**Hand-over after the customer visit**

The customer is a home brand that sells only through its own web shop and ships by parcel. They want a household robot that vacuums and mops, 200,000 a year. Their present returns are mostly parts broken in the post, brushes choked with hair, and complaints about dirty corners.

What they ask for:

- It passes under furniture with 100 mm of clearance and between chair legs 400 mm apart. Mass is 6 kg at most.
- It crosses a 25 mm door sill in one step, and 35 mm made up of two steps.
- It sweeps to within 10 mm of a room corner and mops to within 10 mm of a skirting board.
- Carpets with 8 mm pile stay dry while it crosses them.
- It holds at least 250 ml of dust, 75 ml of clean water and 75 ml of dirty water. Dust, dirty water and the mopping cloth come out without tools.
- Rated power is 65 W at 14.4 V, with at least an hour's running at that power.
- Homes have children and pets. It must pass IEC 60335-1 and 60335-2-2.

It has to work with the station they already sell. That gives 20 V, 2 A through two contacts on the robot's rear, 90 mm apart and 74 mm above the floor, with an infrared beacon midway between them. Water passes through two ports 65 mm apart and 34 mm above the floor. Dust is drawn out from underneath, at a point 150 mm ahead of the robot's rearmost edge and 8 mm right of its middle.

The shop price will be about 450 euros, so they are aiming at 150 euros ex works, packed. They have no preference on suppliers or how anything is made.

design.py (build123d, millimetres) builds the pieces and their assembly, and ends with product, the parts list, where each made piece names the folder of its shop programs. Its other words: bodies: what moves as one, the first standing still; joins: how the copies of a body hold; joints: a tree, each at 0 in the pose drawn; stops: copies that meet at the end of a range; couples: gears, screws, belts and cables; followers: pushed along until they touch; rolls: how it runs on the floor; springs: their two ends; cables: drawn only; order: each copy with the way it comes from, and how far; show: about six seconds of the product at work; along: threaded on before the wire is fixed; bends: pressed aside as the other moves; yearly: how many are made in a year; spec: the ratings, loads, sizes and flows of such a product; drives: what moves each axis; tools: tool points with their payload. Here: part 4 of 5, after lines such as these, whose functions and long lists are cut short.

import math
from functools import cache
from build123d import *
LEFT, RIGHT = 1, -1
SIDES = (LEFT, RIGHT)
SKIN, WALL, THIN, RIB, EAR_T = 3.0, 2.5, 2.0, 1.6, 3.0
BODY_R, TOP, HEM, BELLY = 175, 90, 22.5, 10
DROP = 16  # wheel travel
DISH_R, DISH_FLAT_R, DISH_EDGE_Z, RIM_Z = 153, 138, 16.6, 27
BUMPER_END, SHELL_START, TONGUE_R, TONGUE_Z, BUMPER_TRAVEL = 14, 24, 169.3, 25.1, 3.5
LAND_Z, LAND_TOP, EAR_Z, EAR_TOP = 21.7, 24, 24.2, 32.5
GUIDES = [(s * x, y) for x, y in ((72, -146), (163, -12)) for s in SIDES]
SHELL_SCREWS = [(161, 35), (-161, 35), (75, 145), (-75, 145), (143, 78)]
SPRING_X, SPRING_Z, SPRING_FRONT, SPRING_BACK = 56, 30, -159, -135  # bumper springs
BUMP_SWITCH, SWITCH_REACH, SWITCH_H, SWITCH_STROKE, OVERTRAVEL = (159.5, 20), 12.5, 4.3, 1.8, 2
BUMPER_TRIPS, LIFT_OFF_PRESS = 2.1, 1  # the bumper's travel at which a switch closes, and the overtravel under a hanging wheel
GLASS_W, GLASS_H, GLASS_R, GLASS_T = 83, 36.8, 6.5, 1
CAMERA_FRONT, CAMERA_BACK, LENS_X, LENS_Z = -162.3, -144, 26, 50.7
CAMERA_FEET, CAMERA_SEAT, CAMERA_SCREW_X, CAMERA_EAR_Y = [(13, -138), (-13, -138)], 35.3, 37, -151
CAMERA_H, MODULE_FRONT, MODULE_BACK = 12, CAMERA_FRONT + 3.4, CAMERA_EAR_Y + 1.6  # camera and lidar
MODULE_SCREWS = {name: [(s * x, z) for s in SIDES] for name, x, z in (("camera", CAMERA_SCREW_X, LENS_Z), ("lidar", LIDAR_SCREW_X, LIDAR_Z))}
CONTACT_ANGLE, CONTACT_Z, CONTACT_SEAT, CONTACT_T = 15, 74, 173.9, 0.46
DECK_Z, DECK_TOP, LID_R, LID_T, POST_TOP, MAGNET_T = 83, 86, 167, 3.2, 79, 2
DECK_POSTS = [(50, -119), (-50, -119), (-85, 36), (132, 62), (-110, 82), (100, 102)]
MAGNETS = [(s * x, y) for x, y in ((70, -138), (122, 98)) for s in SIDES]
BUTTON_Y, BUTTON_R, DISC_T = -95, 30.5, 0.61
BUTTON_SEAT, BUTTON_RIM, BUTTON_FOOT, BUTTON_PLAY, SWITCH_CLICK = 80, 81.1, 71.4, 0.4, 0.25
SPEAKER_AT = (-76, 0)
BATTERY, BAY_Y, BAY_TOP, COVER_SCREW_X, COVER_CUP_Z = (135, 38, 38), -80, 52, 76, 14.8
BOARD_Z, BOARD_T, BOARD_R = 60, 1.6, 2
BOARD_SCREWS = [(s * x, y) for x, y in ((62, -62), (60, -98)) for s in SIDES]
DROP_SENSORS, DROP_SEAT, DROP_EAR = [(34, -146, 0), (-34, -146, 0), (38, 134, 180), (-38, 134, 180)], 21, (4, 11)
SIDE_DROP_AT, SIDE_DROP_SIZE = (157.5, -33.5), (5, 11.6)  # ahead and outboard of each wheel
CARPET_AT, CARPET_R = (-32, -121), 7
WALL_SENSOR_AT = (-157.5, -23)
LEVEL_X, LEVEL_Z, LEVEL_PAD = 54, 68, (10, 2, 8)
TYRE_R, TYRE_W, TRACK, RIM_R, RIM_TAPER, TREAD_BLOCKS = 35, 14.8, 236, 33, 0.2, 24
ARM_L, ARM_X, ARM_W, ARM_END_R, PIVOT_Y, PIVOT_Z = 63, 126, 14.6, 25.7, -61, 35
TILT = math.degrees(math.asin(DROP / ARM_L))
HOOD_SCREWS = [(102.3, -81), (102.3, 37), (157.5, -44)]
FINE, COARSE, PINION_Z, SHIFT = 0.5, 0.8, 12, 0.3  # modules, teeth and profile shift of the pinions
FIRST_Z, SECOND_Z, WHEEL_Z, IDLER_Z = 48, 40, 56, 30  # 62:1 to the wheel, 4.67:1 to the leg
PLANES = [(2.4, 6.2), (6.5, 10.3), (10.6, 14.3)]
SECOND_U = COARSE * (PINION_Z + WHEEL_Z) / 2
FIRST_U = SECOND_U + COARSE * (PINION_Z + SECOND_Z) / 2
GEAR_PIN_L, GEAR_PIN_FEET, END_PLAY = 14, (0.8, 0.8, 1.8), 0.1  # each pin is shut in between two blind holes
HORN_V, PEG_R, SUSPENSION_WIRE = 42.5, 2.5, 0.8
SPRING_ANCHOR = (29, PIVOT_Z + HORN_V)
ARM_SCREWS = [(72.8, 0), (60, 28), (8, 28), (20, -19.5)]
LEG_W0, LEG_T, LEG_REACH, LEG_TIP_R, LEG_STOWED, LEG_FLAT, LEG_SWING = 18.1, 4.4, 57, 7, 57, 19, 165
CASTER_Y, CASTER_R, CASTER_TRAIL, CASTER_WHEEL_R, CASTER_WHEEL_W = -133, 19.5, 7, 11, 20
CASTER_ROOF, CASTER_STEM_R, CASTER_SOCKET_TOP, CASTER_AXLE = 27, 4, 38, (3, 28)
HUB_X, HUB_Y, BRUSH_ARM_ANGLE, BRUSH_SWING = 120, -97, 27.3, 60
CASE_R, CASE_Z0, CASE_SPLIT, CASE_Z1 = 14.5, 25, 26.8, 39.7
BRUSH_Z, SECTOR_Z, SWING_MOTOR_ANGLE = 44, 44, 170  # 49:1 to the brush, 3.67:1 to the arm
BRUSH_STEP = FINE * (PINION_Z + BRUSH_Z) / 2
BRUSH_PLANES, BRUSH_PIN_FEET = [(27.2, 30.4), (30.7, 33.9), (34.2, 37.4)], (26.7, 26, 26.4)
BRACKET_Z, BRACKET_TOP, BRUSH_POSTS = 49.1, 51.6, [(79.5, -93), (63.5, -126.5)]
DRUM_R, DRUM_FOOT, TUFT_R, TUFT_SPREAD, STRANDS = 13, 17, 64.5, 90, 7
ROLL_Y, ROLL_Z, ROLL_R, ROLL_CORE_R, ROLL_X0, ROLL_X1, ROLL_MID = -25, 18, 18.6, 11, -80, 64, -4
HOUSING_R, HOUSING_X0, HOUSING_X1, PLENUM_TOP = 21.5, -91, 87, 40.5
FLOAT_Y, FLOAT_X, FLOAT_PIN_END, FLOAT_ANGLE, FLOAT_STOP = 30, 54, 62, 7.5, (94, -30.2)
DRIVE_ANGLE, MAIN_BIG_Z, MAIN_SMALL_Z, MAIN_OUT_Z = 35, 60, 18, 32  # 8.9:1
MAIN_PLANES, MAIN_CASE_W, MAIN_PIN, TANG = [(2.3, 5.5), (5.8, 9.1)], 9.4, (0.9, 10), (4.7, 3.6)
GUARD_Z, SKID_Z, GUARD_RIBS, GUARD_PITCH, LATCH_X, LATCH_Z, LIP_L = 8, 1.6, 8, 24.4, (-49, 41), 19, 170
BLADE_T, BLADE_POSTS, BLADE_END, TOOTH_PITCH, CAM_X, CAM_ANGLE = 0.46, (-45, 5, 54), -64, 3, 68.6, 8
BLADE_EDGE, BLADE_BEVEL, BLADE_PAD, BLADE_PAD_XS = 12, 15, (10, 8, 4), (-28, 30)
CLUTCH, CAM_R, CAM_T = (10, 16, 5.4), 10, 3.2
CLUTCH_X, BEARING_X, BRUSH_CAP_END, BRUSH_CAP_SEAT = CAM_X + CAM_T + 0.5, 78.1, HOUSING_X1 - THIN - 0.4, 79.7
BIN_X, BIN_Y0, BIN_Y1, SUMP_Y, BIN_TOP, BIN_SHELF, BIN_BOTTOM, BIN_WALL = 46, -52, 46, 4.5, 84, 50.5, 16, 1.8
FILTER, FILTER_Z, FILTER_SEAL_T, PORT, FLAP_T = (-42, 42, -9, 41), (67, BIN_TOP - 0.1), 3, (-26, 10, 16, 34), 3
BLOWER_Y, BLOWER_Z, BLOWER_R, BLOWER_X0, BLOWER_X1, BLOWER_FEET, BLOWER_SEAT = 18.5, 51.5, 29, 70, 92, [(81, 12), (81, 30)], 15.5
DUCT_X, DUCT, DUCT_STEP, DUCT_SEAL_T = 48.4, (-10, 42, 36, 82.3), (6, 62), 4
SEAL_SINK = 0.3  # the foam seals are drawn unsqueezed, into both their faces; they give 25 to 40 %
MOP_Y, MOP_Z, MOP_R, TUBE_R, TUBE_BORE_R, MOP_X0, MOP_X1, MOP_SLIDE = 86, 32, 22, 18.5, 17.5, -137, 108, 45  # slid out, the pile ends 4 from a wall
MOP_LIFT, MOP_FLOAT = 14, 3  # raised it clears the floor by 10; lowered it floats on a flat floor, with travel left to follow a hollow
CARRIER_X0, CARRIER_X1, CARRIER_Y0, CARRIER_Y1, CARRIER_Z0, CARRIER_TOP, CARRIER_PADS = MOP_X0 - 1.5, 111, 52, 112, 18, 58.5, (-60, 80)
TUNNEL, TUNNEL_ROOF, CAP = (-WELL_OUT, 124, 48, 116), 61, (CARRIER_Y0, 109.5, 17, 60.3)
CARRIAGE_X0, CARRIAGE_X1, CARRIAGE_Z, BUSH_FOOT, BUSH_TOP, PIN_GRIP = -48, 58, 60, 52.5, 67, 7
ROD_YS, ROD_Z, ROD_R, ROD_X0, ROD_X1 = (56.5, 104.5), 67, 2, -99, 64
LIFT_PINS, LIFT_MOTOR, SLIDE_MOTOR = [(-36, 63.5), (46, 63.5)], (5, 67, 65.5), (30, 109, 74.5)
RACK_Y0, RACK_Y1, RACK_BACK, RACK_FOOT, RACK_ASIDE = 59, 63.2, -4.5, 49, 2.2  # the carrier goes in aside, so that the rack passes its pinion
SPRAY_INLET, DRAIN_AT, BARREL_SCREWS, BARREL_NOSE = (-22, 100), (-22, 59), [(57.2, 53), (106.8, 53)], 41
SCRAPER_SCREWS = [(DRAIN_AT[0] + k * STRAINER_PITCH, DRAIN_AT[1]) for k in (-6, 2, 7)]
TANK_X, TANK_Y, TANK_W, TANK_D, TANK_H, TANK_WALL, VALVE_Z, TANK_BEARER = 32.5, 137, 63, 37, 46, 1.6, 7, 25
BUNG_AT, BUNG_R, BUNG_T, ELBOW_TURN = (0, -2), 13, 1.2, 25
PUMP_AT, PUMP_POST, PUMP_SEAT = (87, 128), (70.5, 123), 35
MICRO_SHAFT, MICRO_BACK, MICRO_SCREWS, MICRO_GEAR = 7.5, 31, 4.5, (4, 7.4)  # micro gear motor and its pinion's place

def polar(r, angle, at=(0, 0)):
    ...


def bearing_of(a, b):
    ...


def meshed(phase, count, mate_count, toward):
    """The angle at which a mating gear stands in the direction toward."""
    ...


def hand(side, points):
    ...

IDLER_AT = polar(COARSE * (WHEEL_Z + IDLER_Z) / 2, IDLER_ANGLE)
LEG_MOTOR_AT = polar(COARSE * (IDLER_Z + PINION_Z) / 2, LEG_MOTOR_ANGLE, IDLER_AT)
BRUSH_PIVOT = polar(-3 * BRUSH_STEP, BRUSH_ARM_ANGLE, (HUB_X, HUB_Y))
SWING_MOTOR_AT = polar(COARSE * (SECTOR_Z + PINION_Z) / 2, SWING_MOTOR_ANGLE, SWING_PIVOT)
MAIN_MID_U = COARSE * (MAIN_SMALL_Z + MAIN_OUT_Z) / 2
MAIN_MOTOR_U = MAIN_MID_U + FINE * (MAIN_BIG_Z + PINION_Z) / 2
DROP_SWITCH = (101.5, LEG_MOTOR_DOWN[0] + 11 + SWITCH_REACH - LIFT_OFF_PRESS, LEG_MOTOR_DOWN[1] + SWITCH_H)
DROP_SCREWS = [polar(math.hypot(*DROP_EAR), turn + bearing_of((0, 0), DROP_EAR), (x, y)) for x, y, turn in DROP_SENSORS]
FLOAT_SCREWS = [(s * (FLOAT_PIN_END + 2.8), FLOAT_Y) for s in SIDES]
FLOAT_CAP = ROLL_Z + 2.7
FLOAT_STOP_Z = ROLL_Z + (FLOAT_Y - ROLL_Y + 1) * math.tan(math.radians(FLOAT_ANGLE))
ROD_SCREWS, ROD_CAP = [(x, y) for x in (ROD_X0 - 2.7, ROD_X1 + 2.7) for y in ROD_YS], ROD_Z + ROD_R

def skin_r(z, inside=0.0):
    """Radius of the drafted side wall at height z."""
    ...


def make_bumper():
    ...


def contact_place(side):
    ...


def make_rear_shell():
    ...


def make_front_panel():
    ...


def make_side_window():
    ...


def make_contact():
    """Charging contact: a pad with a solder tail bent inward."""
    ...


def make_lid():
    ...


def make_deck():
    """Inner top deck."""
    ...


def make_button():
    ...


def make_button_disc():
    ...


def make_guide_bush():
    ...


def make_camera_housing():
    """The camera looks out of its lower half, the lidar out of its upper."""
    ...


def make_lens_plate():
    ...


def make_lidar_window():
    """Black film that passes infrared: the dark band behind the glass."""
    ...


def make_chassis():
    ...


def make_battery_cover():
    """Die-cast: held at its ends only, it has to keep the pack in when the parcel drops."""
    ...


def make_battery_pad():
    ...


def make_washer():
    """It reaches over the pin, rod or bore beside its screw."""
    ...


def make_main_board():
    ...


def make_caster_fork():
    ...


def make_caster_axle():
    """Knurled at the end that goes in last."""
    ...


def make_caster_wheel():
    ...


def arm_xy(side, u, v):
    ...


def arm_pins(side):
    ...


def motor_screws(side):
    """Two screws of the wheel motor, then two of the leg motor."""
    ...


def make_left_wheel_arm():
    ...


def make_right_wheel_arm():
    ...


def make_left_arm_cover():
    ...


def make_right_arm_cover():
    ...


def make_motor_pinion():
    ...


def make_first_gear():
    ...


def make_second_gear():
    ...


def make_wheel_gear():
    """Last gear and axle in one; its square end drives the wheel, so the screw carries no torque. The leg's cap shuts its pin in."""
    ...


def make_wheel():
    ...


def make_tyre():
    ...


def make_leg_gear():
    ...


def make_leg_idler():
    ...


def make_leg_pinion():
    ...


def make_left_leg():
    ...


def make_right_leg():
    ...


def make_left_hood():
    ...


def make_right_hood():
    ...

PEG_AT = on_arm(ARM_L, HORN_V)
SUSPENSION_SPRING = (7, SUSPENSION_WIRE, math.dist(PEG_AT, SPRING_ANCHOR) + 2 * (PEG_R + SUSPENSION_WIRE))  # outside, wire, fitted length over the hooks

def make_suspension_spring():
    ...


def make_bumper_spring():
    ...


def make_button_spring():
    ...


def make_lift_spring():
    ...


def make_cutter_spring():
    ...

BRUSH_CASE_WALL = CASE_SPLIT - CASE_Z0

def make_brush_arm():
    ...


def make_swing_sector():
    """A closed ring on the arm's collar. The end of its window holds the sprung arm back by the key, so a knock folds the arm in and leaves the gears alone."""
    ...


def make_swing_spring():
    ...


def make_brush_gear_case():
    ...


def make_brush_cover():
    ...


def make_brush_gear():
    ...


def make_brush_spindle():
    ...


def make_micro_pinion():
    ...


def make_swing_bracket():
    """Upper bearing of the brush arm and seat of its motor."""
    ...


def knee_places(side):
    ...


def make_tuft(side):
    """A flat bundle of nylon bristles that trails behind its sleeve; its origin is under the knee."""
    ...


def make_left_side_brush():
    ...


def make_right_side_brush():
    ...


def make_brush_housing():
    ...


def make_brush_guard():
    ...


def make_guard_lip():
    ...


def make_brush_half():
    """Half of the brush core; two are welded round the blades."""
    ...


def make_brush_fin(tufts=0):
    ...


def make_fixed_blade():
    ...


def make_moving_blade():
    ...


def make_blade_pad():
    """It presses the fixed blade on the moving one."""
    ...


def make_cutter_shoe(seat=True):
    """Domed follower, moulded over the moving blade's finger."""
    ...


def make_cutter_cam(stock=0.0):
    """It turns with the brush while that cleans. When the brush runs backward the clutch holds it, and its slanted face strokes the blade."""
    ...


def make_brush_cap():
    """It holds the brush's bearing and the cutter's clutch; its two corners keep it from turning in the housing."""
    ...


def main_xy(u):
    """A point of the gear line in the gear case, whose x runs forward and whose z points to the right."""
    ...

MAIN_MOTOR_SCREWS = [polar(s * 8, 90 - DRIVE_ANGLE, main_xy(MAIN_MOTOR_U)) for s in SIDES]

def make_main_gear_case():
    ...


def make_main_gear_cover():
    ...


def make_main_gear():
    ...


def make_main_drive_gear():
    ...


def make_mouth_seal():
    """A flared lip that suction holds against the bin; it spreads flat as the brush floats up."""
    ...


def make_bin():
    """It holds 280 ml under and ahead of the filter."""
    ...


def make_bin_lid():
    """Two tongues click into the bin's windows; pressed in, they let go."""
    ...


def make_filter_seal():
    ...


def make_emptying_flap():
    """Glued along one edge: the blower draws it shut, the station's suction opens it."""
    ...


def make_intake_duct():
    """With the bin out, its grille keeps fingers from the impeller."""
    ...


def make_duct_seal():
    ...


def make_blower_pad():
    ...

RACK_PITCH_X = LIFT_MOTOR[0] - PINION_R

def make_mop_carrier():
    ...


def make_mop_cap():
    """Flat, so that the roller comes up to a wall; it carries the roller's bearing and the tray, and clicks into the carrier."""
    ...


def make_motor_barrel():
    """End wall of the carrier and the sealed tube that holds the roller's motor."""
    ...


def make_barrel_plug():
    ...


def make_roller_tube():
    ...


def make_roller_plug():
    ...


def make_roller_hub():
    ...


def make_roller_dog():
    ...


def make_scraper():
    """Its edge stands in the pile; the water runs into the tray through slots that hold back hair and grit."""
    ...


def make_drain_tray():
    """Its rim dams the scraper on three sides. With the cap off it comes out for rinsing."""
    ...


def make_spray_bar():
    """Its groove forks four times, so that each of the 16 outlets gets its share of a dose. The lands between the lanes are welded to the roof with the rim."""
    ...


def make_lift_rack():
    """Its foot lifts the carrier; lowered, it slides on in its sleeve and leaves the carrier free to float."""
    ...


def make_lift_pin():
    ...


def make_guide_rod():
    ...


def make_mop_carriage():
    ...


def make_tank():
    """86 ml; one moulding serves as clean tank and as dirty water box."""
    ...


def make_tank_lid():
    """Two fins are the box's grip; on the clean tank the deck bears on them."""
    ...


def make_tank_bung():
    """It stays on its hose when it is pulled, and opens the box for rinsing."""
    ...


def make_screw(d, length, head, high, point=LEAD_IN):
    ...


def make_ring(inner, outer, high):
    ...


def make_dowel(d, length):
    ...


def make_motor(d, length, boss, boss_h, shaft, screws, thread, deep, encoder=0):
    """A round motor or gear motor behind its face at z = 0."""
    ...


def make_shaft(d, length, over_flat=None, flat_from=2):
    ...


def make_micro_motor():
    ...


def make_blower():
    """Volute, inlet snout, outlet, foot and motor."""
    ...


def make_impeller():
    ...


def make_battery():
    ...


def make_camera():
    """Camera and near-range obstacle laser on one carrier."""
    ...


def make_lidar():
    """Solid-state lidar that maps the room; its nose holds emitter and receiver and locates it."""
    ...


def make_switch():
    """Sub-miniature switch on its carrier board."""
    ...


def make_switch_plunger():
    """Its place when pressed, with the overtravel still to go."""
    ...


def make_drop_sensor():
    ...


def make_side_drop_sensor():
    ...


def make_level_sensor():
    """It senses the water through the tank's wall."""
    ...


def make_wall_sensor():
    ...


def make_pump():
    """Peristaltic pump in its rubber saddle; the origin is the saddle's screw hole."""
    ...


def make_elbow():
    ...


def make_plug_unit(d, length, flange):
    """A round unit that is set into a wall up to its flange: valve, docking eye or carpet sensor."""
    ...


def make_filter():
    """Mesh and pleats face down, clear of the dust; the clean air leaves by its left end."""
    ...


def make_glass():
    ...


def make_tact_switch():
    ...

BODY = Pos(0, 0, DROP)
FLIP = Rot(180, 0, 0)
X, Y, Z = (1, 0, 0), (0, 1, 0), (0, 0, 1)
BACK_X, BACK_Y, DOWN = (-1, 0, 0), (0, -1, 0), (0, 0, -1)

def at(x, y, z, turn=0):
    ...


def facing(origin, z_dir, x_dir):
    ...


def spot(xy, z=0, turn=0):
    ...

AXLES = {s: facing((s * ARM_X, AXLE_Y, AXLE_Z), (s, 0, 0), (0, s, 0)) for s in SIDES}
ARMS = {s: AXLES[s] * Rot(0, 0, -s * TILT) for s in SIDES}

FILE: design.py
CASE_TURNS, HUB_TURNS = {LEFT: BRUSH_ARM_ANGLE, RIGHT: 180 - BRUSH_ARM_ANGLE}, {LEFT: -TUFT_SPREAD, RIGHT: 180}
CASES = {s: at(s * BRUSH_PIVOT[0], BRUSH_PIVOT[1], 0, CASE_TURNS[s]) for s in SIDES}
HUBS = {s: at(s * HUB_X, HUB_Y, 0, HUB_TURNS[s]) for s in SIDES}
MAIN_CASE, ROLL = facing((HOUSING_X0, ROLL_Y, ROLL_Z), BACK_X, BACK_Y), at(0, ROLL_Y, ROLL_Z) * Rot(90, 0, 0)
ROLLER_MOTOR = facing((BARREL_NOSE, MOP_Y, MOP_Z), BACK_X, Z)
MICRO_MOTORS = [at(*SWING_MOTOR_AT, BRACKET_TOP, SWING_MOTOR_ANGLE + 90) * FLIP, facing(LIFT_MOTOR, BACK_Y, X), facing(SLIDE_MOTOR, Y, X)]
MICRO_SHAFTS = [at(*SWING_MOTOR_AT, BRACKET_TOP, meshed(CASE_TURNS[RIGHT], SECTOR_Z, PINION_Z, SWING_MOTOR_ANGLE)) * FLIP, *MICRO_MOTORS[1:]]
TANKS = {s: at(s * TANK_X, TANK_Y, RIM_Z) for s in SIDES}
PUMPS = {s: at(s * PUMP_POST[0], PUMP_POST[1], PUMP_SEAT, 90 - s * (90 - bearing_of(PUMP_POST, PUMP_AT))) for s in SIDES}
SWITCHES = [at(s * BUMP_SWITCH[0], BUMP_SWITCH[1], PIVOT_Z) for s in SIDES] + [at(s * DROP_SWITCH[0], *DROP_SWITCH[1:]) * Rot(0, 180, 0) for s in SIDES]
PLUNGERS_OUT = (SWITCH_STROKE, SWITCH_STROKE, -LIFT_OFF_PRESS, -LIFT_OFF_PRESS)
SPRING_SLOPE = bearing_of(PEG_AT, SPRING_ANCHOR)
SPRING_ENDS = [polar(way * (PEG_R + SUSPENSION_SPRING[1]), SPRING_SLOPE, peg) for way, peg in ((-1, PEG_AT), (1, SPRING_ANCHOR))]
DROP_PLACES = [at(*screw, DROP_SEAT, sensor[2]) for screw, sensor in zip(DROP_SCREWS, DROP_SENSORS)]
WASHERS = [*(at(*xy, FLOAT_CAP) for xy in FLOAT_SCREWS), at(*FLOAT_STOP, FLOAT_STOP_Z), *(at(*xy, ROD_CAP) for xy in ROD_SCREWS), at(0, CASTER_Y, CASTER_SOCKET_TOP + 0.3), at(0, BUTTON_Y, BUTTON_FOOT) * FLIP]


def on_mop_axis(x):
    return facing((x, MOP_Y, MOP_Z), X, DOWN)


def on_roll_axis(x):
    return facing((x, ROLL_Y, ROLL_Z), X, Y)


def train(places, counts, phase=0):
    """Places of a row of gears from the output back to the motor; counts holds the teeth of each mesh."""
    out = [spot(places[0], 0, phase)]
    for a, b, (driven, driver) in zip(places, places[1:], counts):
        phase = meshed(phase, driven, driver, bearing_of(a, b))
        out.append(spot(b, 0, phase))
    return out


WHEEL_MESHES, LEG_MESHES = [(WHEEL_Z, PINION_Z), (SECOND_Z, PINION_Z), (FIRST_Z, PINION_Z)], [(WHEEL_Z, IDLER_Z), (IDLER_Z, PINION_Z)]
BRUSH_MESHES, MAIN_MESHES = [(BRUSH_Z, PINION_Z)] * 3, [(MAIN_OUT_Z, MAIN_SMALL_Z), (MAIN_BIG_Z, PINION_Z)]
WHEEL_TRAINS = {s: [ARMS[s] * g for g in train([arm_xy(s, u, 0) for u in (0, SECOND_U, FIRST_U, ARM_L)], WHEEL_MESHES)] for s in SIDES}
LEG_TRAINS = {s: [ARMS[s] * g for g in train([arm_xy(s, *uv) for uv in ((0, 0), IDLER_AT, LEG_MOTOR_AT)], LEG_MESHES)] for s in SIDES}
BRUSH_TRAINS = {s: [CASES[s] * g for g in train([(k * BRUSH_STEP, 0) for k in (3, 2, 1, 0)], BRUSH_MESHES, HUB_TURNS[s] - CASE_TURNS[s])] for s in SIDES}
MAIN_TRAIN = [MAIN_CASE * g for g in train([main_xy(u) for u in (0, MAIN_MID_U, MAIN_MOTOR_U)], MAIN_MESHES)]
BIG_BEARINGS = [*(ARMS[s] * Pos(0, 0, -4) for s in SIDES), on_mop_axis(MOP_X0 + 1)]
SMALL_BEARINGS = [on_roll_axis(ROLL_X0 - 6), on_roll_axis(BEARING_X)]

if __name__ == "__main__":
    long_screw, short_screw = make_screw(2.9, 9.5, 5.5, 2.4, 2.3), make_screw(2.9, 8, 5.5, 2.4, 2.3)
    thin_long_screw, thin_short_screw = (make_screw(2.2, length, 4.2, 1.8, 1.8) for length in (9.5, 6.5))
    m16_screw, m2_screw, m25_screw, m3_screw = make_screw(1.6, 4, 3.2, 1.3), make_screw(2, 4, 4, 1.6), make_screw(2.5, 5, 5, 2.1), make_screw(3, 8, 5.6, 2.4)
    washer, magnet, gear_pin, small_pin = make_washer(), make_ring(0, 6, MAGNET_T), make_dowel(3, GEAR_PIN_L), make_dowel(2, 12)
    big_inner, big_outer, small_inner, small_outer = make_ring(10, 12.9, 5), make_ring(12.9, 19, 5), make_ring(6, 8.2, 5), make_ring(8.2, 13, 5)
    wheel_motor, leg_motor = make_motor(27.7, 37.8, 10, 2, 2.3, 8, 2.5, 3.6, 7), make_motor(22, 54, 12, 2, 4, 8.5, 2.5, 4, 3)
    brush_motor, micro_motor = make_motor(24.4, 31, 7.5, 1.5, 2.3, 8.5, 2, 2.8), make_micro_motor()
    motor_shaft, leg_shaft, brush_shaft, micro_shaft = make_shaft(2.3, 12), make_shaft(4, PLANES[2][1], 3.5, PLANES[2][0]), make_shaft(2.3, 5.8), make_shaft(3, MICRO_SHAFT, 2.5)
    pinion, first_gear, second_gear, wheel_gear, wheel, tyre = make_motor_pinion(), make_first_gear(), make_second_gear(), make_wheel_gear(), make_wheel(), make_tyre()
    leg_gear, leg_idler, leg_pinion, micro_pinion = make_leg_gear(), make_leg_idler(), make_leg_pinion(), make_micro_pinion()
    brush_cover, brush_gear, spindle, blade_pad = make_brush_cover(), make_brush_gear(), make_brush_spindle(), make_blade_pad()
    left_tuft, right_tuft, brush_half, tank, tank_lid = make_tuft(LEFT), make_tuft(RIGHT), make_brush_half(), make_tank(), make_tank_lid()
    bush, contact, switch, drop_sensor, pump, elbow, valve = make_guide_bush(), make_contact(), make_switch(), make_drop_sensor(), make_pump(), make_elbow(), make_plug_unit(7.9, 6, 2.5)
    side_drop_sensor, level_sensor, bung, lift_spring = make_side_drop_sensor(), make_level_sensor(), make_tank_bung(), make_lift_spring()
    bumper_spring, suspension_spring, rod, lift_pin, axle_pin, plunger = make_bumper_spring(), make_suspension_spring(), make_guide_rod(), make_lift_pin(), make_dowel(4, 22), make_switch_plunger()
    assembly = Compound(children=[
        BODY * make_chassis(),  # Chassis-1
        BODY * make_rear_shell(),  # Rear shell-1
        *[BODY * contact_place(s) * contact for s in SIDES],  # Charging contact
        facing((0, skin_r(CONTACT_Z, SKIN) - 0.1, CONTACT_Z), BACK_Y, X) * make_plug_unit(7.9, 2.9, 4),  # Docking receiver-1
        *[at(*xy, LAND_Z) * FLIP * long_screw for xy in SHELL_SCREWS],  # Shell screw
        BODY * make_bumper(),  # Bumper-1
        BODY * make_front_panel(),  # Front panel-1
        BODY * make_side_window(),  # Side window-1
        *[at(*xy, LAND_Z) * bush for xy in GUIDES],  # Guide bush
        *[at(*xy, LAND_Z - 1.1) * FLIP * long_screw for xy in GUIDES],  # Guide screw
        *[facing((s * SPRING_X, SPRING_FRONT - 0.1, SPRING_Z), Y, X) * bumper_spring for s in SIDES],  # Bumper spring
        BODY * make_deck(),  # Deck-1
        *[at(*xy, POST_TOP + THIN) * long_screw for xy in DECK_POSTS],  # Deck screw
        *[at(*xy, DECK_TOP - 0.1 - MAGNET_T) * magnet for xy in MAGNETS],  # Deck magnet
        at(*SPEAKER_AT, DECK_Z - 5) * make_ring(0, 28, 5),  # Loudspeaker-1
        BODY * make_lid(),  # Lid-1
        *[at(*xy, DECK_TOP + 0.1) * magnet for xy in MAGNETS],  # Lid magnet
        at(0, BUTTON_Y, 0) * make_button(),  # Button-1
        at(0, BUTTON_Y, TOP - DISC_T) * make_button_disc(),  # Button disc-1
        at(0, BUTTON_Y, BUTTON_SEAT) * make_button_spring(),  # Button spring-1
        *[place * washer for place in WASHERS],  # Washer
        *[place * Pos(0, 0, 1) * short_screw for place in WASHERS],  # Washer screw
        BODY * make_camera_housing(),  # Camera housing-1
        BODY * make_camera(),  # Camera-1
        facing((0, CAMERA_FRONT + GLASS_T + CONTACT_T, 0), BACK_Y, X) * make_lens_plate(),  # Lens plate-1
        facing((0, CAMERA_FRONT + GLASS_T, 0), BACK_Y, X) * make_glass(),  # Camera glass-1
        *[facing((x, MODULE_BACK, z), Y, X) * thin_short_screw for x, z in MODULE_SCREWS["camera"]],  # Camera screw
        BODY * make_lidar(),  # Lidar-1
        facing((0, CAMERA_FRONT + GLASS_T + CONTACT_T, 0), BACK_Y, X) * make_lidar_window(),  # Lidar window-1
        *[facing((x, MODULE_BACK, z), Y, X) * thin_short_screw for x, z in MODULE_SCREWS["lidar"]],  # Lidar screw
        *[at(*xy, CAMERA_SEAT + THIN) * long_screw for xy in CAMERA_FEET],  # Camera foot screw
        at(0, 0, BOARD_Z) * make_main_board(),  # Main board-1
        at(0, BUTTON_Y, BOARD_Z + BOARD_T) * make_tact_switch(),  # Power switch-1
        at(0, BUTTON_Y, BOARD_Z + BOARD_T + 2.1) * make_ring(0, 3.5, 3.9),  # Power switch stem-1
        *[at(*xy, BOARD_Z + BOARD_T) * thin_short_screw for xy in BOARD_SCREWS],  # Board screw
        at(0, BAY_Y, BAY_TOP - BATTERY[2] / 2 - 0.05) * make_battery(),  # Battery-1
        at(0, BAY_Y, 0) * make_battery_cover(),  # Battery cover-1
        at(0, BAY_Y, BELLY + 2.2) * make_battery_pad(),  # Battery pad-1
        *[at(s * COVER_SCREW_X, BAY_Y, COVER_CUP_Z - THIN) * FLIP * long_screw for s in SIDES],  # Battery screw
        *[place * switch for place in SWITCHES],  # Switch
        *[place * Pos(0, -out, 0) * plunger for place, out in zip(SWITCHES, PLUNGERS_OUT)],  # Switch plunger
        *[place * drop_sensor for place in DROP_PLACES],  # Drop sensor
        *[at(s * SIDE_DROP_AT[0], SIDE_DROP_AT[1], EAR_TOP - 0.5) * side_drop_sensor for s in SIDES],  # Side drop sensor
        *[facing((s * LEVEL_X, TUNNEL[3] - 0.6, LEVEL_Z), Y, X) * level_sensor for s in SIDES],  # Level sensor
        at(*WALL_SENSOR_AT, PIVOT_Z) * make_wall_sensor(),  # Wall sensor-1

        *[place * Pos(0, 0, 1.2) * short_screw for place in (*SWITCHES, *DROP_PLACES, at(*WALL_SENSOR_AT, PIVOT_Z))],  # Sensor screw
        at(*CARPET_AT, 18) * make_plug_unit(2 * CARPET_R - 0.1, 7.5, 2),  # Carpet sensor-1
        at(0, CASTER_Y, 0) * make_caster_fork(),  # Caster fork-1
        facing((0, CASTER_Y + CASTER_TRAIL, CASTER_WHEEL_R), X, Y) * make_caster_wheel(),  # Caster wheel-1
        facing((-CASTER_AXLE[1] / 2, CASTER_Y + CASTER_TRAIL, CASTER_WHEEL_R), X, Y) * make_caster_axle(),  # Caster axle-1
        ARMS[LEFT] * make_left_wheel_arm(),  # Left wheel arm-1
        ARMS[RIGHT] * make_right_wheel_arm(),  # Right wheel arm-1
        ARMS[LEFT] * make_left_arm_cover(),  # Left arm cover-1
        ARMS[RIGHT] * make_right_arm_cover(),  # Right arm cover-1
        *[ARMS[s] * spot(arm_xy(s, *uv), ARM_W + THIN - 0.7) * thin_short_screw for s in SIDES for uv in ARM_SCREWS],  # Arm screw
        *[ARMS[s] * spot(xy, foot) * gear_pin for s in SIDES for xy, foot in zip(arm_pins(s), GEAR_PIN_FEET)],  # Gear pin
        *[ARMS[s] * spot(arm_xy(s, ARM_L, 0)) * wheel_motor for s in SIDES],  # Wheel motor
        *[WHEEL_TRAINS[s][3] * motor_shaft for s in SIDES],  # Wheel motor shaft
        *[ARMS[s] * spot(arm_xy(s, *LEG_MOTOR_AT)) * leg_motor for s in SIDES],  # Leg motor
        *[LEG_TRAINS[s][2] * leg_shaft for s in SIDES],  # Leg motor shaft
        *[ARMS[s] * spot(xy, THIN) * m25_screw for s in SIDES for xy in motor_screws(s)],  # Motor screw
        *[WHEEL_TRAINS[s][3] * Pos(0, 0, PLANES[0][0]) * pinion for s in SIDES],  # Motor pinion
        *[WHEEL_TRAINS[s][2] * first_gear for s in SIDES],  # First gear
        *[WHEEL_TRAINS[s][1] * second_gear for s in SIDES],  # Second gear
        *[WHEEL_TRAINS[s][0] * wheel_gear for s in SIDES],  # Wheel gear
        *[ARMS[s] * Pos(0, 0, -0.5) * axle_pin for s in SIDES],  # Axle pin
        *[place * big_inner for place in BIG_BEARINGS],  # Large inner ring
        *[place * big_outer for place in BIG_BEARINGS],  # Large outer ring
        *[ARMS[s] * wheel for s in SIDES],  # Wheel
        *[ARMS[s] * Pos(0, 0, TRACK / 2 - ARM_X) * tyre for s in SIDES],  # Tyre
        *[ARMS[s] * Pos(0, 0, -12) * FLIP * long_screw for s in SIDES],  # Wheel screw
        *[LEG_TRAINS[s][0] * leg_gear for s in SIDES],  # Leg gear
        *[LEG_TRAINS[s][1] * leg_idler for s in SIDES],  # Leg idler
        *[LEG_TRAINS[s][2] * leg_pinion for s in SIDES],  # Leg pinion
        AXLES[LEFT] * make_left_leg(),  # Left leg-1
        AXLES[RIGHT] * make_right_leg(),  # Right leg-1
        BODY * make_left_hood(),  # Left hood-1
        BODY * make_right_hood(),  # Right hood-1
        *[at(*xy, PIVOT_Z + EAR_T) * long_screw for s in SIDES for xy in hand(s, HOOD_SCREWS)],  # Hood screw
        *[facing((s * TRACK / 2, *SPRING_ENDS[0]), (0, *polar(1, SPRING_SLOPE)), (0, *polar(1, SPRING_SLOPE + 90))) * suspension_spring for s in SIDES],  # Suspension spring
        CASES[LEFT] * make_brush_gear_case(),  # Brush gear case-1
        CASES[RIGHT] * make_brush_arm(),  # Brush arm-1
        CASES[RIGHT] * make_swing_sector(),  # Swing sector-1
        CASES[RIGHT] * make_swing_spring(),  # Swing spring-1
        *[CASES[s] * brush_cover for s in SIDES],  # Brush cover
        *[at(*xy, CASE_SPLIT + EAR_T) * long_screw for xy in BRUSH_POSTS],  # Brush case screw
        *[CASES[s] * Pos(0, 0, CASE_Z1) * Rot(0, 180, 0) * brush_motor for s in SIDES],  # Brush motor
        *[BRUSH_TRAINS[s][3] * Pos(0, 0, CASE_Z1) * FLIP * brush_shaft for s in SIDES],  # Brush motor shaft
        *[CASES[s] * Pos(0, v, CASE_Z1 - BRUSH_CASE_WALL) * FLIP * m2_screw for s in SIDES for v in (8.5, -8.5)],  # Brush motor screw
        *[BRUSH_TRAINS[s][k] * Pos(0, 0, BRUSH_PLANES[k][0] - BRUSH_PLANES[1][0]) * brush_gear for s in SIDES for k in (2, 1)],  # Brush gear
        *[BRUSH_TRAINS[s][0] * spindle for s in SIDES],  # Brush spindle
        *[CASES[s] * Pos(k * BRUSH_STEP, 0, foot) * small_pin for s in SIDES for k, foot in enumerate(BRUSH_PIN_FEET, 1)],  # Brush gear pin
        HUBS[LEFT] * make_left_side_brush(),  # Left side brush-1
        HUBS[RIGHT] * make_right_side_brush(),  # Right side brush-1
        *[HUBS[LEFT] * place * left_tuft for place in knee_places(LEFT)],  # Left tuft
        *[HUBS[RIGHT] * place * right_tuft for place in knee_places(RIGHT)],  # Right tuft
        *[HUBS[s] * Pos(0, 0, 13.5) * FLIP * thin_long_screw for s in SIDES],  # Side brush screw
        BODY * make_swing_bracket(),  # Swing bracket-1
        *[at(*xy, BRACKET_TOP) * long_screw for xy in hand(RIGHT, BRUSH_POSTS)],  # Bracket screw
        *[place * micro_motor for place in MICRO_MOTORS],  # Micro motor
        *[place * micro_shaft for place in MICRO_SHAFTS],  # Micro motor shaft
        *[place * micro_pinion for place in MICRO_SHAFTS],  # Micro pinion
        *[place * Pos(s * MICRO_SCREWS, 0, WALL) * m16_screw for place in MICRO_MOTORS for s in SIDES],  # Micro motor screw
        BODY * make_brush_housing(),  # Brush housing-1
        at(0, 0, PLENUM_TOP) * make_mouth_seal(),  # Mouth seal-1
        MAIN_CASE * make_main_gear_case(),  # Main gear case-1
        MAIN_CASE * make_main_gear_cover(),  # Main gear cover-1
        MAIN_CASE * spot(main_xy(MAIN_MOTOR_U), 0, -DRIVE_ANGLE) * make_motor(27.7, 37.8, 10, 2, 2.3, 8, 2.5, 3.6),  # Main motor-1
        MAIN_TRAIN[2] * motor_shaft,  # Main motor shaft-1
        *[MAIN_CASE * spot(xy, THIN) * m25_screw for xy in MAIN_MOTOR_SCREWS],  # Motor screw
        MAIN_TRAIN[2] * Pos(0, 0, MAIN_PLANES[0][1]) * pinion,  # Motor pinion-3
        BRUSH_TRAINS[LEFT][3] * Pos(0, 0, BRUSH_PLANES[1][1]) * pinion,  # Motor pinion-4
        BRUSH_TRAINS[RIGHT][3] * Pos(0, 0, BRUSH_PLANES[1][1]) * pinion,  # Motor pinion-5
        MAIN_TRAIN[1] * make_main_gear(),  # Main gear-1
        MAIN_TRAIN[0] * make_main_drive_gear(),  # Main drive gear-1
        MAIN_CASE * spot(main_xy(MAIN_MID_U), MAIN_PIN[0]) * make_dowel(3, MAIN_PIN[1]),  # Main gear pin-1
        *[ROLL * Rot(turn, 0, 0) * brush_half for turn in (0, 180)],  # Brush half
        ROLL * make_brush_fin(22),  # Bristle strip-1
        ROLL * FLIP * make_brush_fin(),  # Brush fin-1
        ROLL * Pos(0, 0, -BLADE_T - 0.02) * make_fixed_blade(),  # Fixed blade-1
        *[ROLL * Pos(x, 0, -BLADE_T - 0.02) * FLIP * blade_pad for x in BLADE_PAD_XS],  # Blade pad
        ROLL * Pos(0, 0, 0.02) * make_moving_blade(),  # Moving blade-1
        on_roll_axis(ROLL_X0 + THIN) * make_cutter_spring(),  # Cutter spring-1
        *[place * small_inner for place in SMALL_BEARINGS],  # Small inner ring
        *[place * small_outer for place in SMALL_BEARINGS],  # Small outer ring
        ROLL * Pos(0, 0, 0.02) * make_cutter_shoe(),  # Cutter shoe-1
        facing((BEARING_X, ROLL_Y, ROLL_Z), BACK_X, BACK_Y) * make_cutter_cam(),  # Cutter cam-1
        on_roll_axis(CLUTCH_X) * make_ring(CLUTCH[0] + 0.04, *CLUTCH[1:]),  # Cutter clutch-1
        facing((BRUSH_CAP_END, ROLL_Y, ROLL_Z), BACK_X, BACK_Y) * make_brush_cap(),  # Brush cap-1
        BODY * make_brush_guard(),  # Brush guard-1
        facing((ROLL_MID, ROLL_Y + 24, GUARD_Z / 2), BACK_Y, X) * make_guard_lip(),  # Guard lip-1
        BODY * make_bin(),  # Bin-1
        BODY * make_bin_lid(),  # Bin lid-1
        BODY * make_filter(),  # Filter-1
        facing((FILTER[1] - SEAL_SINK, 0, 0), X, Y) * make_filter_seal(),  # Filter seal-1
        at(0, 0, BIN_BOTTOM - FLAP_T) * make_emptying_flap(),  # Emptying flap-1
        BODY * make_intake_duct(),  # Intake duct-1
        facing((DUCT_X - DUCT_SEAL_T + SEAL_SINK, 0, 0), X, Y) * make_duct_seal(),  # Duct seal-1
        BODY * make_blower(),  # Blower-1
        facing((BLOWER_X1 - 2.6, BLOWER_Y + 0.5, BLOWER_Z), BACK_X, Y) * make_impeller(),  # Impeller-1
        at(0, 0, BLOWER_SEAT) * make_blower_pad(),  # Blower pad-1
        *[at(*xy, BLOWER_SEAT - WALL) * FLIP * m3_screw for xy in BLOWER_FEET],  # Blower screw
        *[facing((ROD_X0, y, ROD_Z), X, Y) * rod for y in ROD_YS],  # Guide rod
        BODY * make_mop_carriage(),  # Mop carriage-1
        BODY * make_mop_carrier(),  # Mop carrier-1
        *[at(*xy, BUSH_TOP + MOP_LIFT) * lift_pin for xy in LIFT_PINS],  # Lift pin
        *[at(*xy, BUSH_FOOT) * lift_spring for xy in LIFT_PINS],  # Lift spring
        BODY * make_lift_rack(),  # Lift rack-1
        BODY * make_spray_bar(),  # Spray bar-1
        at(0, 0, MOP_Z) * make_scraper(),  # Scraper-1
        BODY * make_drain_tray(),  # Drain tray-1
        *[at(*xy, MOP_Z) * FLIP * thin_short_screw for xy in SCRAPER_SCREWS],  # Tray screw
        BODY * make_motor_barrel(),  # Motor barrel-1
        *[facing((CARRIER_X1 + THIN, *yz), X, Y) * long_screw for yz in BARREL_SCREWS],  # Barrel screw
        facing((CARRIER_X1 + THIN + 1.2, MOP_Y, MOP_Z), BACK_X, Y) * make_barrel_plug(),  # Barrel plug-1
        ROLLER_MOTOR * make_motor(28, 65, 16, 2, 6, 11, 3, 5.5),  # Roller motor-1
        ROLLER_MOTOR * make_shaft(6, 16, 5.5, 7),  # Roller motor shaft-1
        *[ROLLER_MOTOR * Pos(0, s * 11, 3.4) * m3_screw for s in SIDES],  # Roller motor screw
        ROLLER_MOTOR * Pos(0, 0, 3.5) * make_ring(6, 12, 3),  # Lip seal-1
        ROLLER_MOTOR * Pos(0, 0, 7.5) * make_roller_dog(),  # Roller dog-1
        on_mop_axis(MOP_X0) * make_roller_tube(),  # Roller tube-1
        on_mop_axis(MOP_X0) * make_ring(2 * TUBE_R, 2 * MOP_R, MOP_X1 - MOP_X0),  # Roller pile-1
        on_mop_axis(BARREL_NOSE - 18.5) * make_roller_hub(),  # Roller hub-1
        on_mop_axis(MOP_X0) * make_roller_plug(),  # Roller plug-1
        BODY * make_mop_cap(),  # Mop cap-1
        TANKS[LEFT] * tank,  # Clean tank-1
        TANKS[RIGHT] * tank,  # Dirty water box-1
        *[TANKS[s] * Pos(0, 0, TANK_H) * tank_lid for s in SIDES],  # Tank lid
        *[facing((s * TANK_X, TANK_Y + TANK_D / 2 - 0.3, RIM_Z + VALVE_Z), Y, X) * valve for s in SIDES],  # Tank valve
        *[TANKS[s] * spot(BUNG_AT, TANK_H + THIN) * bung for s in SIDES],  # Tank bung
        *[TANKS[s] * spot(BUNG_AT, TANK_H + THIN + BUNG_T, 90 - s * (90 + ELBOW_TURN)) * elbow for s in SIDES],  # Tank elbow
        *[at(*xy, CARRIER_TOP, turn) * elbow for xy, turn in ((SPRAY_INLET, -90), (DRAIN_AT, 90))],  # Mop elbow
        *[PUMPS[s] * pump for s in SIDES],  # Pump
        *[PUMPS[s] * Pos(0, 0, THIN) * long_screw for s in SIDES],  # Pump screw
    ])


# ---------------------------------------------------------------- product

def copies(name, *numbers):
    """Copies by their numbers; one number n stands for 1 to n, two for a run."""
    return [f"{name}-{k}" for k in range(numbers[0] if numbers[1:] else 1, numbers[-1] + 1)]


def point(x, y, z):
    return [round(v, 2) for v in (x, y, z + DROP)]


def origin(place):
    return [round(v, 3) for v in place.position]


def made(material, finish, folder=None, **more):
    return {"folder": folder, "material": material, "finish": finish, **more}


def bought(name, grams, finish="black plastic", material="ABS", **more):
    return {"bought": name, "grams": grams, "finish": finish, "material": material, **more}


def motor(name, grams, thread=None, pitch=None, holes=(), deep=0):
    return bought(name, grams, "zinc steel", "steel", threads=[{"male": False, "d": thread, "pitch": pitch, "from": [*xy, 0], "to": [*xy, -deep]} for xy in holes])


WHITE, BLACK, GREY, DARK, NATURAL = "#f4f4f2 plastic", "#151517 plastic", "#a9abae plastic", "#3a3c3f plastic", "#ece8dc plastic"
WHEEL_MOTOR, MAIN_MOTOR = "brushed DC motor 28 mm, 12 V, 9500 rpm, 7 W, with magnetic encoder", "brushed DC motor 28 mm, 12 V, 9500 rpm, 7 W, with leads"
LEG_MOTOR, ROLLER_DRIVE = "planetary gear motor 22 mm, 12 V, 60 rpm, 0.37 N m, with encoder", "sealed planetary gear motor 28 mm with leads, 12 V, 220 rpm, 0.2 N m"
BRUSH_MOTOR, MICRO_MOTOR = "brushed DC motor 370, 12 V, 9500 rpm, 1.4 W, stalls at 0.6 A, 2.3 mm shaft", "micro metal gear motor 380:1, 12 V, 85 rpm, 0.1 N m, short shaft, with encoder"
BLOWER, TACT = "brushless DC motor with centrifugal impeller and volute, 14.4 V 55 W, 30 kPa, with driver", "tactile switch 6 x 6 x 6, surface mount, 1.6 N"
LIMIT_SWITCH = "sub-miniature limit switch on carrier board, 3.8 mm stroke, 30 V 0.1 A"

PIECES = {
    "Chassis": made("PC-ABS V0", DARK), "Battery cover": made("zinc", "dark grey paint"), "Deck": made("PC-ABS V0", WHITE), "Lid": made("ABS", WHITE),
    "Bumper": made("ABS", WHITE), "Rear shell": made("ABS", WHITE), "Front panel": made("PC", BLACK), "Side window": made("PC", BLACK), "Lidar window": made("PC", BLACK),
    "Button": made("ABS", DARK), "Button disc": made("aluminium 5052-H32", "aluminium"), "Guide bush": made("acetal (POM)", WHITE),
    "Charging contact": made("phosphor bronze", "gold"), "Camera housing": made("PC", BLACK), "Lens plate": made("aluminium 5052-H32", "aluminium"),
    "Main board": made("FR4", "green"), "Caster fork": made("PA6", BLACK), "Caster wheel": made("acetal (POM)", BLACK), "Washer": made("steel DC01", "zinc steel"),
    **{f"{side} {name}": made(material, BLACK) for side in ("Left", "Right") for name, material in (("side brush", "PA6"), ("hood", "PC-ABS"))},
    **{f"{side} {name}": made("zinc", finish) for side in ("Left", "Right") for name, finish in (("wheel arm", "black paint"), ("arm cover", "black paint"), ("leg", "dark grey paint"))},
    "Wheel": made("ABS", GREY), "Tyre": made("rubber NR", "black rubber"),
    "Motor pinion": made("brass C360", "brass"), "Second gear": made("PA6", NATURAL), "Main gear": made("PA6", NATURAL),
    **{name: made("acetal (POM)", NATURAL) for name in ("First gear", "Wheel gear", "Brush gear", "Brush spindle", "Main drive gear")},
    **{name: made("sintered steel", "steel") for name in ("Leg gear", "Leg idler", "Leg pinion", "Micro pinion")},
    "Cutter cam": made("sintered steel", "steel"), "Cutter shoe": made("acetal (POM)", NATURAL), "Brush cap": made("PA6-GF30", BLACK), "Roller dog": made("sintered stainless steel", "stainless steel"),
    **{f"{name} spring": made("spring steel", "steel") for name in ("Suspension", "Bumper", "Button", "Cutter", "Swing")}, "Lift spring": made("stainless steel 304", "stainless steel"),
    "Swing sector": made("acetal (POM)", NATURAL), "Brush arm": made("PA6", WHITE), "Brush gear case": made("PA6", WHITE), "Brush cover": made("PA6", WHITE), "Swing bracket": made("PA6-GF30", BLACK),
    **{name: made("ABS", BLACK) for name in ("Brush guard", "Brush half", "Intake duct")}, **{name: made("PA6-GF30", BLACK) for name in ("Brush housing", "Main gear case", "Main gear cover")},
    "Brush fin": made("rubber EPDM", "black rubber"), "Guard lip": made("rubber EPDM", "black rubber"), "Blower pad": made("rubber EPDM", "black rubber"),
    "Fixed blade": made("stainless spring steel 301", "stainless steel"), "Moving blade": made("stainless spring steel 301", "stainless steel"),
    **{name: made("foam", "black foam") for name in ("Duct seal", "Filter seal", "Battery pad", "Blade pad")}, **{name: made("rubber EPDM", "black rubber") for name in ("Mouth seal", "Emptying flap", "Tank bung")},
    "Bin": made("PC", "clear"), "Bin lid": made("PC", GREY), "Mop carriage": made("PA6-GF30", BLACK), "Lift rack": made("PA6", NATURAL),
    **{name: made("PC-ABS", DARK) for name in ("Mop carrier", "Spray bar", "Drain tray", "Motor barrel", "Roller hub", "Roller plug")},
    "Mop cap": made("PC-ABS", WHITE), "Barrel plug": made("rubber EPDM", "black rubber"), "Scraper": made("stainless steel 304", "stainless steel"),
    **{name: made("stainless steel 304", "stainless steel") for name in ("Guide rod", "Lift pin", "Caster axle")}, "Roller tube": made("aluminium 6063-T6", "aluminium"),
    "Clean tank": made("PP", "#dfe8ee plastic", "tank"), "Dirty water box": made("PP", "#8f9499 plastic", "tank"), "Tank lid": made("PP", GREY),
    "Wheel motor": motor(WHEEL_MOTOR, 84, 2.5, 0.45, [(0, 8), (0, -8)], 3.6), "Wheel motor shaft": motor(WHEEL_MOTOR, 0.5),
    "Main motor": motor(MAIN_MOTOR, 75, 2.5, 0.45, [(0, 8), (0, -8)], 3.6), "Main motor shaft": motor(MAIN_MOTOR, 0.5),
    "Leg motor": motor(LEG_MOTOR, 92, 2.5, 0.45, [(0, 8.5), (0, -8.5)], 4), "Leg motor shaft": motor(LEG_MOTOR, 2),
    "Brush motor": motor(BRUSH_MOTOR, 51, 2, 0.4, [(0, 8.5), (0, -8.5)], 2.8), "Brush motor shaft": motor(BRUSH_MOTOR, 0.3),
    "Micro motor": motor(MICRO_MOTOR, 12, 1.6, 0.35, [(MICRO_SCREWS, 0), (-MICRO_SCREWS, 0)], 2.2), "Micro motor shaft": motor(MICRO_MOTOR, 0.5),
    "Roller motor": motor(ROLLER_DRIVE, 155, 3, 0.5, [(0, 11), (0, -11)], 5.5), "Roller motor shaft": motor(ROLLER_DRIVE, 5),
    "Blower": bought(BLOWER, 185, material="PBT-GF30", threads=[{"male": False, "d": 3, "pitch": 0.5, "from": [*xy, BLOWER_SEAT + 2], "to": [*xy, BLOWER_SEAT + 6.8]} for xy in BLOWER_FEET]),
    "Impeller": bought(BLOWER, 15, "aluminium", "aluminium"), "Pump": bought("peristaltic pump 12 V 1.5 W with rubber saddle", 45, GREY),
    "Battery": bought("lithium-ion pack 14.4 V 5200 mAh, 4S2P 18650, 15 A, with protection board and thermistor", 420, "#2767b3 plastic"),
    "Camera": bought("camera and laser ranging module 5 V 1.5 W", 38), "Camera glass": bought("cover glass 83 x 36.8 x 1", 7.5, "clear", "glass"),
    "Lidar": bought("solid-state dToF lidar, 120 deg fan, 0.05 to 8 m, 10 Hz, 940 nm class 1, serial, 5 V 1.25 W", 12),
    "Power switch": bought(TACT, 0.2), "Power switch stem": bought(TACT, 0.05), "Switch": bought(LIMIT_SWITCH, 1.2), "Switch plunger": bought(LIMIT_SWITCH, 0.02),
    "Drop sensor": bought("infrared drop sensor 3.3 V", 2), "Wall sensor": bought("line laser wall sensor 3.3 V", 6), "Carpet sensor": bought("ultrasonic carpet sensor 14 mm, 3.3 V", 4),
    "Side drop sensor": bought("infrared drop sensor 3.3 V, narrow", 1), "Level sensor": bought("capacitive water level sensor 3.3 V", 0.4),
    "Docking receiver": bought("infrared docking receiver 3.3 V", 1), "Loudspeaker": bought("loudspeaker 28 x 5 mm, 8 ohm 1 W", 7),
    "Filter": bought("pleated filter cassette 84 x 50 x 17 with mesh pre-screen, 400 cm2 of paper", 18, "white", "card"), "Roller pile": bought("microfibre pile sleeve 44 x 37 x 245", 45, "#e6e6e2 felt", "felt"),
    **{f"{side} tuft": bought(f"nylon bristle tuft, {side.lower()} hand", 0.5, BLACK, "PA6", flexible=True) for side in ("Left", "Right")},
    "Cutter clutch": bought("one-way roller clutch 10 x 16 x 5.4, 0.4 N m", 3, "steel", "steel"),
    "Bristle strip": bought("nylon bristle strip, chevron, 138 mm", 3, BLACK, "PA6"), "Lip seal": bought("shaft seal 6 x 12 x 3 EPDM", 0.5, "black rubber", "rubber EPDM"),
    "Tank elbow": bought("PP hose elbow for 2.5 mm bore, push-in", 0.15, WHITE, "PP"), "Mop elbow": bought("ABS hose elbow for 2.5 mm bore, glue-in", 0.15, WHITE),
    "Tank valve": bought("push-to-open water valve 8 mm", 1, GREY, "PP"),
    **{name: {"bought": "BEARING 6800"} for name in ("Large inner ring", "Large outer ring")}, **{name: {"bought": "BEARING 686"} for name in ("Small inner ring", "Small outer ring")},  # all sealed, the roller's stainless
    "Deck magnet": {"bought": "MAGNET 6x2"}, "Lid magnet": {"bought": "MAGNET 6x2"},
    "Gear pin": {"bought": "ISO2338 3x14"}, "Main gear pin": {"bought": "ISO2338 3x10"}, "Axle pin": {"bought": "ISO2338 4x22"}, "Brush gear pin": {"bought": "ISO2338 2x12"},
    **{f"{name} screw": {"bought": "TAPPING 2.9x9.5"} for name in ("Shell", "Guide", "Deck", "Battery", "Wheel", "Hood", "Brush case", "Bracket", "Barrel", "Pump", "Camera foot")},
    **{f"{name} screw": {"bought": "TAPPING 2.9x8"} for name in ("Washer", "Sensor")},
    "Side brush screw": {"bought": "TAPPING 2.2x9.5"}, **{f"{name} screw": {"bought": "TAPPING 2.2x6.5"} for name in ("Camera", "Lidar", "Board")},
    "Tray screw": {"bought": "TAPPING 2.2x6.5", "finish": "stainless steel"},  # A2: it stands in the dirty water
    "Arm screw": {"bought": "TAPPING 2.2x6.5", "finish": "blackened steel"},
    # The machine screws have a locking patch on their threads
    "Motor screw": {"bought": "ISO7045 M2.5x5"}, "Brush motor screw": {"bought": "ISO7045 M2x4"}, "Micro motor screw": {"bought": "ISO7045 M1.6x4"},
    "Blower screw": {"bought": "ISO7045 M3x8"}, "Roller motor screw": {"bought": "ISO7045 M3x8"},
}
PIECES = {name: {**piece, "folder": piece["folder"] or name.lower().replace(" ", "_")} if "folder" in piece else piece for name, piece in PIECES.items()}

bodies, joints, joins, couples, stops, drives, springs = {"frame": ["Chassis-1"]}, [], [], [], [], [], []


def joint(name, kind, on, members, place, axis, travel=None, **more):
    bodies[name] = members
    joints.append({"name": name, "type": kind, "on": on, "moves": name, "at": place, "axis": list(axis), **({"range": travel} if travel else {}), **more})


def gearing(output, on, axis, stages, places, meshes):
    """The gears behind an output joint; each stage is a body's name and its copies, the gear first."""
    before, mate = output, bodies[output][0]
    for (name, members), place, (driven, driver) in zip(stages, places[1:], meshes):
        joint(name, "hinge", on, members, origin(place), axis)
        couples.append({"follows": name, "drive": before, "ratio": -driven / driver, "between": [members[0], mate]})
        before, mate = name, members[0]


def drive(name, unit, rated, peak, speed):
    drives.append({"joint": name, "by": unit, "rated": rated, "peak": peak, "speed": speed})


def stop(name, value, *between):
    stops.append({"joint": name, "at": value, "between": list(between)})


def put(*names, way=Z, travel=120, **more):
    return {"put": [n for name in names for n in ([name] if isinstance(name, str) else name)], **(more or {"from": list(way), "travel": travel})}


def group(name, first, *steps):
    return {"group": name, "steps": [{"put": [first] if isinstance(first, str) else first}, *steps]}


wheel_groups, brush_groups = [], []

for n, (s, side) in enumerate(zip(SIDES, ("left", "right")), 1):
    Side, out, inward = side.title(), (s, 0, 0), (-s, 0, 0)
    one = lambda *names: [f"{name}-{n}" for name in names]
    share = lambda name, count: copies(name, (n - 1) * count + 1, n * count)
    arm, cover, leg, hood, suspension = f"{Side} wheel arm-1", f"{Side} arm cover-1", f"{Side} leg-1", f"{Side} hood-1", f"{side} suspension"
    joint(suspension, "hinge", "frame", [arm, cover, *one("Wheel motor", "Leg motor", "Large outer ring"), *share("Arm screw", 4), *share("Gear pin", 3), *share("Motor screw", 4)], point(s * ARM_X, PIVOT_Y, PIVOT_Z), X, [0, round(TILT, 1)])
    joint(f"{side} wheel", "hinge", suspension, one("Wheel gear", "Wheel", "Tyre", "Wheel screw", "Axle pin", "Large inner ring"), origin(AXLES[s]), X)
    joint(f"{side} leg", "hinge", suspension, [*one("Leg gear"), leg], origin(AXLES[s]), X, [0, LEG_SWING])
    gearing(f"{side} wheel", suspension, X, [(f"{side} second gear", one("Second gear")), (f"{side} first gear", one("First gear")), (f"{side} wheel rotor", one("Motor pinion", "Wheel motor shaft"))], WHEEL_TRAINS[s], WHEEL_MESHES)
    gearing(f"{side} leg", suspension, X, [(f"{side} leg idler", one("Leg idler")), (f"{side} leg rotor", one("Leg pinion", "Leg motor shaft"))], LEG_TRAINS[s], LEG_MESHES)
    drive(f"{side} wheel", one("Wheel motor", "Wheel motor shaft"), 0.37, 0.7, 500)
    drive(f"{side} leg", one("Leg motor", "Leg motor shaft"), 1.55, 2.7, 77)
    stop(suspension, 0, arm, "Chassis-1")
    stop(suspension, round(TILT, 1), arm, hood)
    for end in (0, LEG_SWING):
        stop(f"{side} leg", end, leg, cover)
    springs.append({"copy": f"Suspension spring-{n}", "from": [suspension, point(s * TRACK / 2, *SPRING_ENDS[0])], "to": ["frame", point(s * TRACK / 2, *SPRING_ENDS[1])]})
    joins += [[*pair, "press"] for pair in (one("Motor pinion", "Wheel motor shaft"), one("Axle pin", "Wheel gear"))]
    joins += [[*one("Tyre", "Wheel"), "glue"], [f"Large outer ring-{n}", arm, "glue"]]
    wheel_groups += [
        group(f"{side} tyred wheel", f"Wheel-{n}", put(one("Tyre"), way=out, travel=20)),
        group(f"{side} wheel motor", one("Wheel motor", "Wheel motor shaft"), put(one("Motor pinion"), way=out, travel=15)),  # the press backs each motor shaft at its rear end, so the bearings take no force
        group(f"{side} wheel module", arm, put(one("Large outer ring", "Large inner ring"), way=out, travel=25), put(share("Gear pin", 3), way=out, travel=25),
              put(f"@{side} wheel motor", way=inward, travel=40), put(one("Leg motor", "Leg motor shaft"), way=inward, travel=40), put(share("Motor screw", 4), way=out, travel=25),
              *(put(one(name), way=out, travel=35) for name in ("Wheel gear", "Axle pin", "First gear", "Second gear", "Leg gear", "Leg idler", "Leg pinion")),
              put(cover, way=out, travel=25), put(share("Arm screw", 4), way=out, travel=25), put(leg, way=out, travel=15), put(f"@{side} tyred wheel", way=inward, travel=90), put(one("Wheel screw"), way=inward, travel=80)),
        put(f"@{side} wheel module"),
        group(f"{side} hood", hood, put(f"Switch-{n + 2}", f"Switch plunger-{n + 2}", way=DOWN, travel=40), put(f"Sensor screw-{n + 2}", way=DOWN, travel=40)),
        put(f"@{side} hood"), put(share("Hood screw", 3)), put(one("Suspension spring"), in_place="threaded")]

    case, carrier, tufts = ("Brush gear case-1", "frame", copies("Left tuft", 2)) if s == LEFT else ("Brush arm-1", "brush arm give", copies("Right tuft", 2))
    gears, rotor = share("Brush gear", 2), [f"Motor pinion-{n + 3}", f"Brush motor shaft-{n}"]
    if s == RIGHT:
        joint("brush arm", "hinge", "frame", ["Swing sector-1"], origin(CASES[s]), Z, [0, BRUSH_SWING])
        joint("brush arm give", "hinge", "brush arm", [case, *one("Brush cover", "Brush motor"), *share("Brush motor screw", 2), *share("Brush gear pin", 3)], origin(CASES[s]), DOWN, [0, BRUSH_SWING], after={"brush arm": BRUSH_SWING})
    joint(f"{side} side brush", "hinge", carrier, [*one("Brush spindle", "Side brush screw"), f"{Side} side brush-1", *tufts], origin(HUBS[s]), (0, 0, -s))
    gearing(f"{side} side brush", carrier, (0, 0, -s), [(f"{side} lower brush gear", gears[1:]), (f"{side} upper brush gear", gears[:1]), (f"{side} brush rotor", rotor)], BRUSH_TRAINS[s], BRUSH_MESHES)
    drive(f"{side} side brush", one("Brush motor", "Brush motor shaft"), 0.05, 0.22, 1150)
    joins += [[*rotor, "press"], [f"Brush cover-{n}", case, "weld"], *([p, case, "press"] for p in share("Brush gear pin", 3)[1:]), *([f"{Side} side brush-1", tuft, "overmould"] for tuft in tufts)]
    brush_groups += [
        group(f"{side} brush drive", case, put(one("Brush motor", "Brush motor shaft"), travel=30), put(share("Brush motor screw", 2), way=DOWN, travel=25), put(share("Brush gear pin", 3), way=DOWN, travel=25),
              *(put(name, way=DOWN, travel=25) for name in (rotor[0], *gears, *one("Brush spindle", "Brush cover")))),
        put(f"@{side} brush drive")]

for n, (name, on, axis) in enumerate((("swing rotor", "frame", Z), ("lift rotor", "mop slide", BACK_Y), ("slide rotor", "mop slide", BACK_Y)), 1):
    joins.append([f"Micro pinion-{n}", f"Micro motor shaft-{n}", "glue"])  # the flat carries the torque
    if n == 2:
        joint("mop slide", "slide", "frame", ["Mop carriage-1", *copies("Micro motor", 2, 3), *copies("Micro motor screw", 3, 6)], point(0, ROD_YS[0], ROD_Z), BACK_X, [0, MOP_SLIDE])
    joint(name, "hinge", on, [f"Micro pinion-{n}", f"Micro motor shaft-{n}"], origin(MICRO_SHAFTS[n - 1]), axis)
joint("mop lift", "slide", "mop slide", ["Lift rack-1"], point(RACK_PITCH_X, RACK_Y0, LIFT_MOTOR[2]), DOWN, [0, MOP_LIFT])
joint("mop float", "slide", "mop lift", ["Mop carrier-1", "Spray bar-1", "Scraper-1", "Drain tray-1", "Motor barrel-1", "Barrel plug-1", "Roller motor-1", "Lip seal-1", "Mop cap-1", "Large inner ring-3",
                                         *copies("Lift pin", 2), *copies("Tray screw", 3), *copies("Barrel screw", 2), *copies("Roller motor screw", 2), *copies("Mop elbow", 2)],
      point(*LIFT_PINS[0], BUSH_TOP), Z, [0, MOP_LIFT], after={"mop lift": MOP_LIFT})
joint("mop roller", "hinge", "mop float", ["Roller tube-1", "Roller pile-1", "Roller hub-1", "Roller plug-1", "Roller dog-1", "Roller motor shaft-1", "Large outer ring-3"], point(0, MOP_Y, MOP_Z), X)
joint("brush float", "hinge", "frame", ["Brush housing-1", "Mouth seal-1", "Main gear case-1", "Main gear cover-1", "Main motor-1", "Main gear pin-1", "Brush cap-1", "Cutter clutch-1", "Brush guard-1", "Guard lip-1", *copies("Small outer ring", 2), *copies("Motor screw", 9, 10)],
      point(0, FLOAT_Y, ROLL_Z), BACK_X, [0, FLOAT_ANGLE], after={f"{side} suspension": round(TILT, 1) for side in ("left", "right")})
joint("main brush", "hinge", "brush float", ["Main drive gear-1", "Bristle strip-1", "Brush fin-1", "Fixed blade-1", "Cutter spring-1", *copies("Brush half", 2), *copies("Blade pad", 2), *copies("Small inner ring", 2)], point(0, ROLL_Y, ROLL_Z), X)
gearing("main brush", "brush float", X, [("main gear", ["Main gear-1"]), ("main rotor", ["Motor pinion-3", "Main motor shaft-1"])], MAIN_TRAIN, MAIN_MESHES)
joint("cutter cam", "hinge", "main brush", ["Cutter cam-1"], point(CAM_X, ROLL_Y, ROLL_Z), X)
joint("cutter", "slide", "main brush", ["Moving blade-1", "Cutter shoe-1"], point(0, ROLL_Y, ROLL_Z), X, [-1.5, 1.5])
joint("blower", "hinge", "frame", ["Impeller-1"], point(BLOWER_X1, BLOWER_Y + 0.5, BLOWER_Z), X)
joint("caster swivel", "hinge", "frame", ["Caster fork-1", "Caster axle-1", "Washer-8", "Washer screw-8"], point(0, CASTER_Y, CASTER_ROOF), Z)
joint("caster wheel", "hinge", "caster swivel", ["Caster wheel-1"], point(0, CASTER_Y + CASTER_TRAIL, CASTER_WHEEL_R), X)
joint("bumper", "slide", "frame", ["Bumper-1", "Front panel-1", "Side window-1"], point(0, -BODY_R, HEM), Y, [0, BUMPER_TRAVEL])
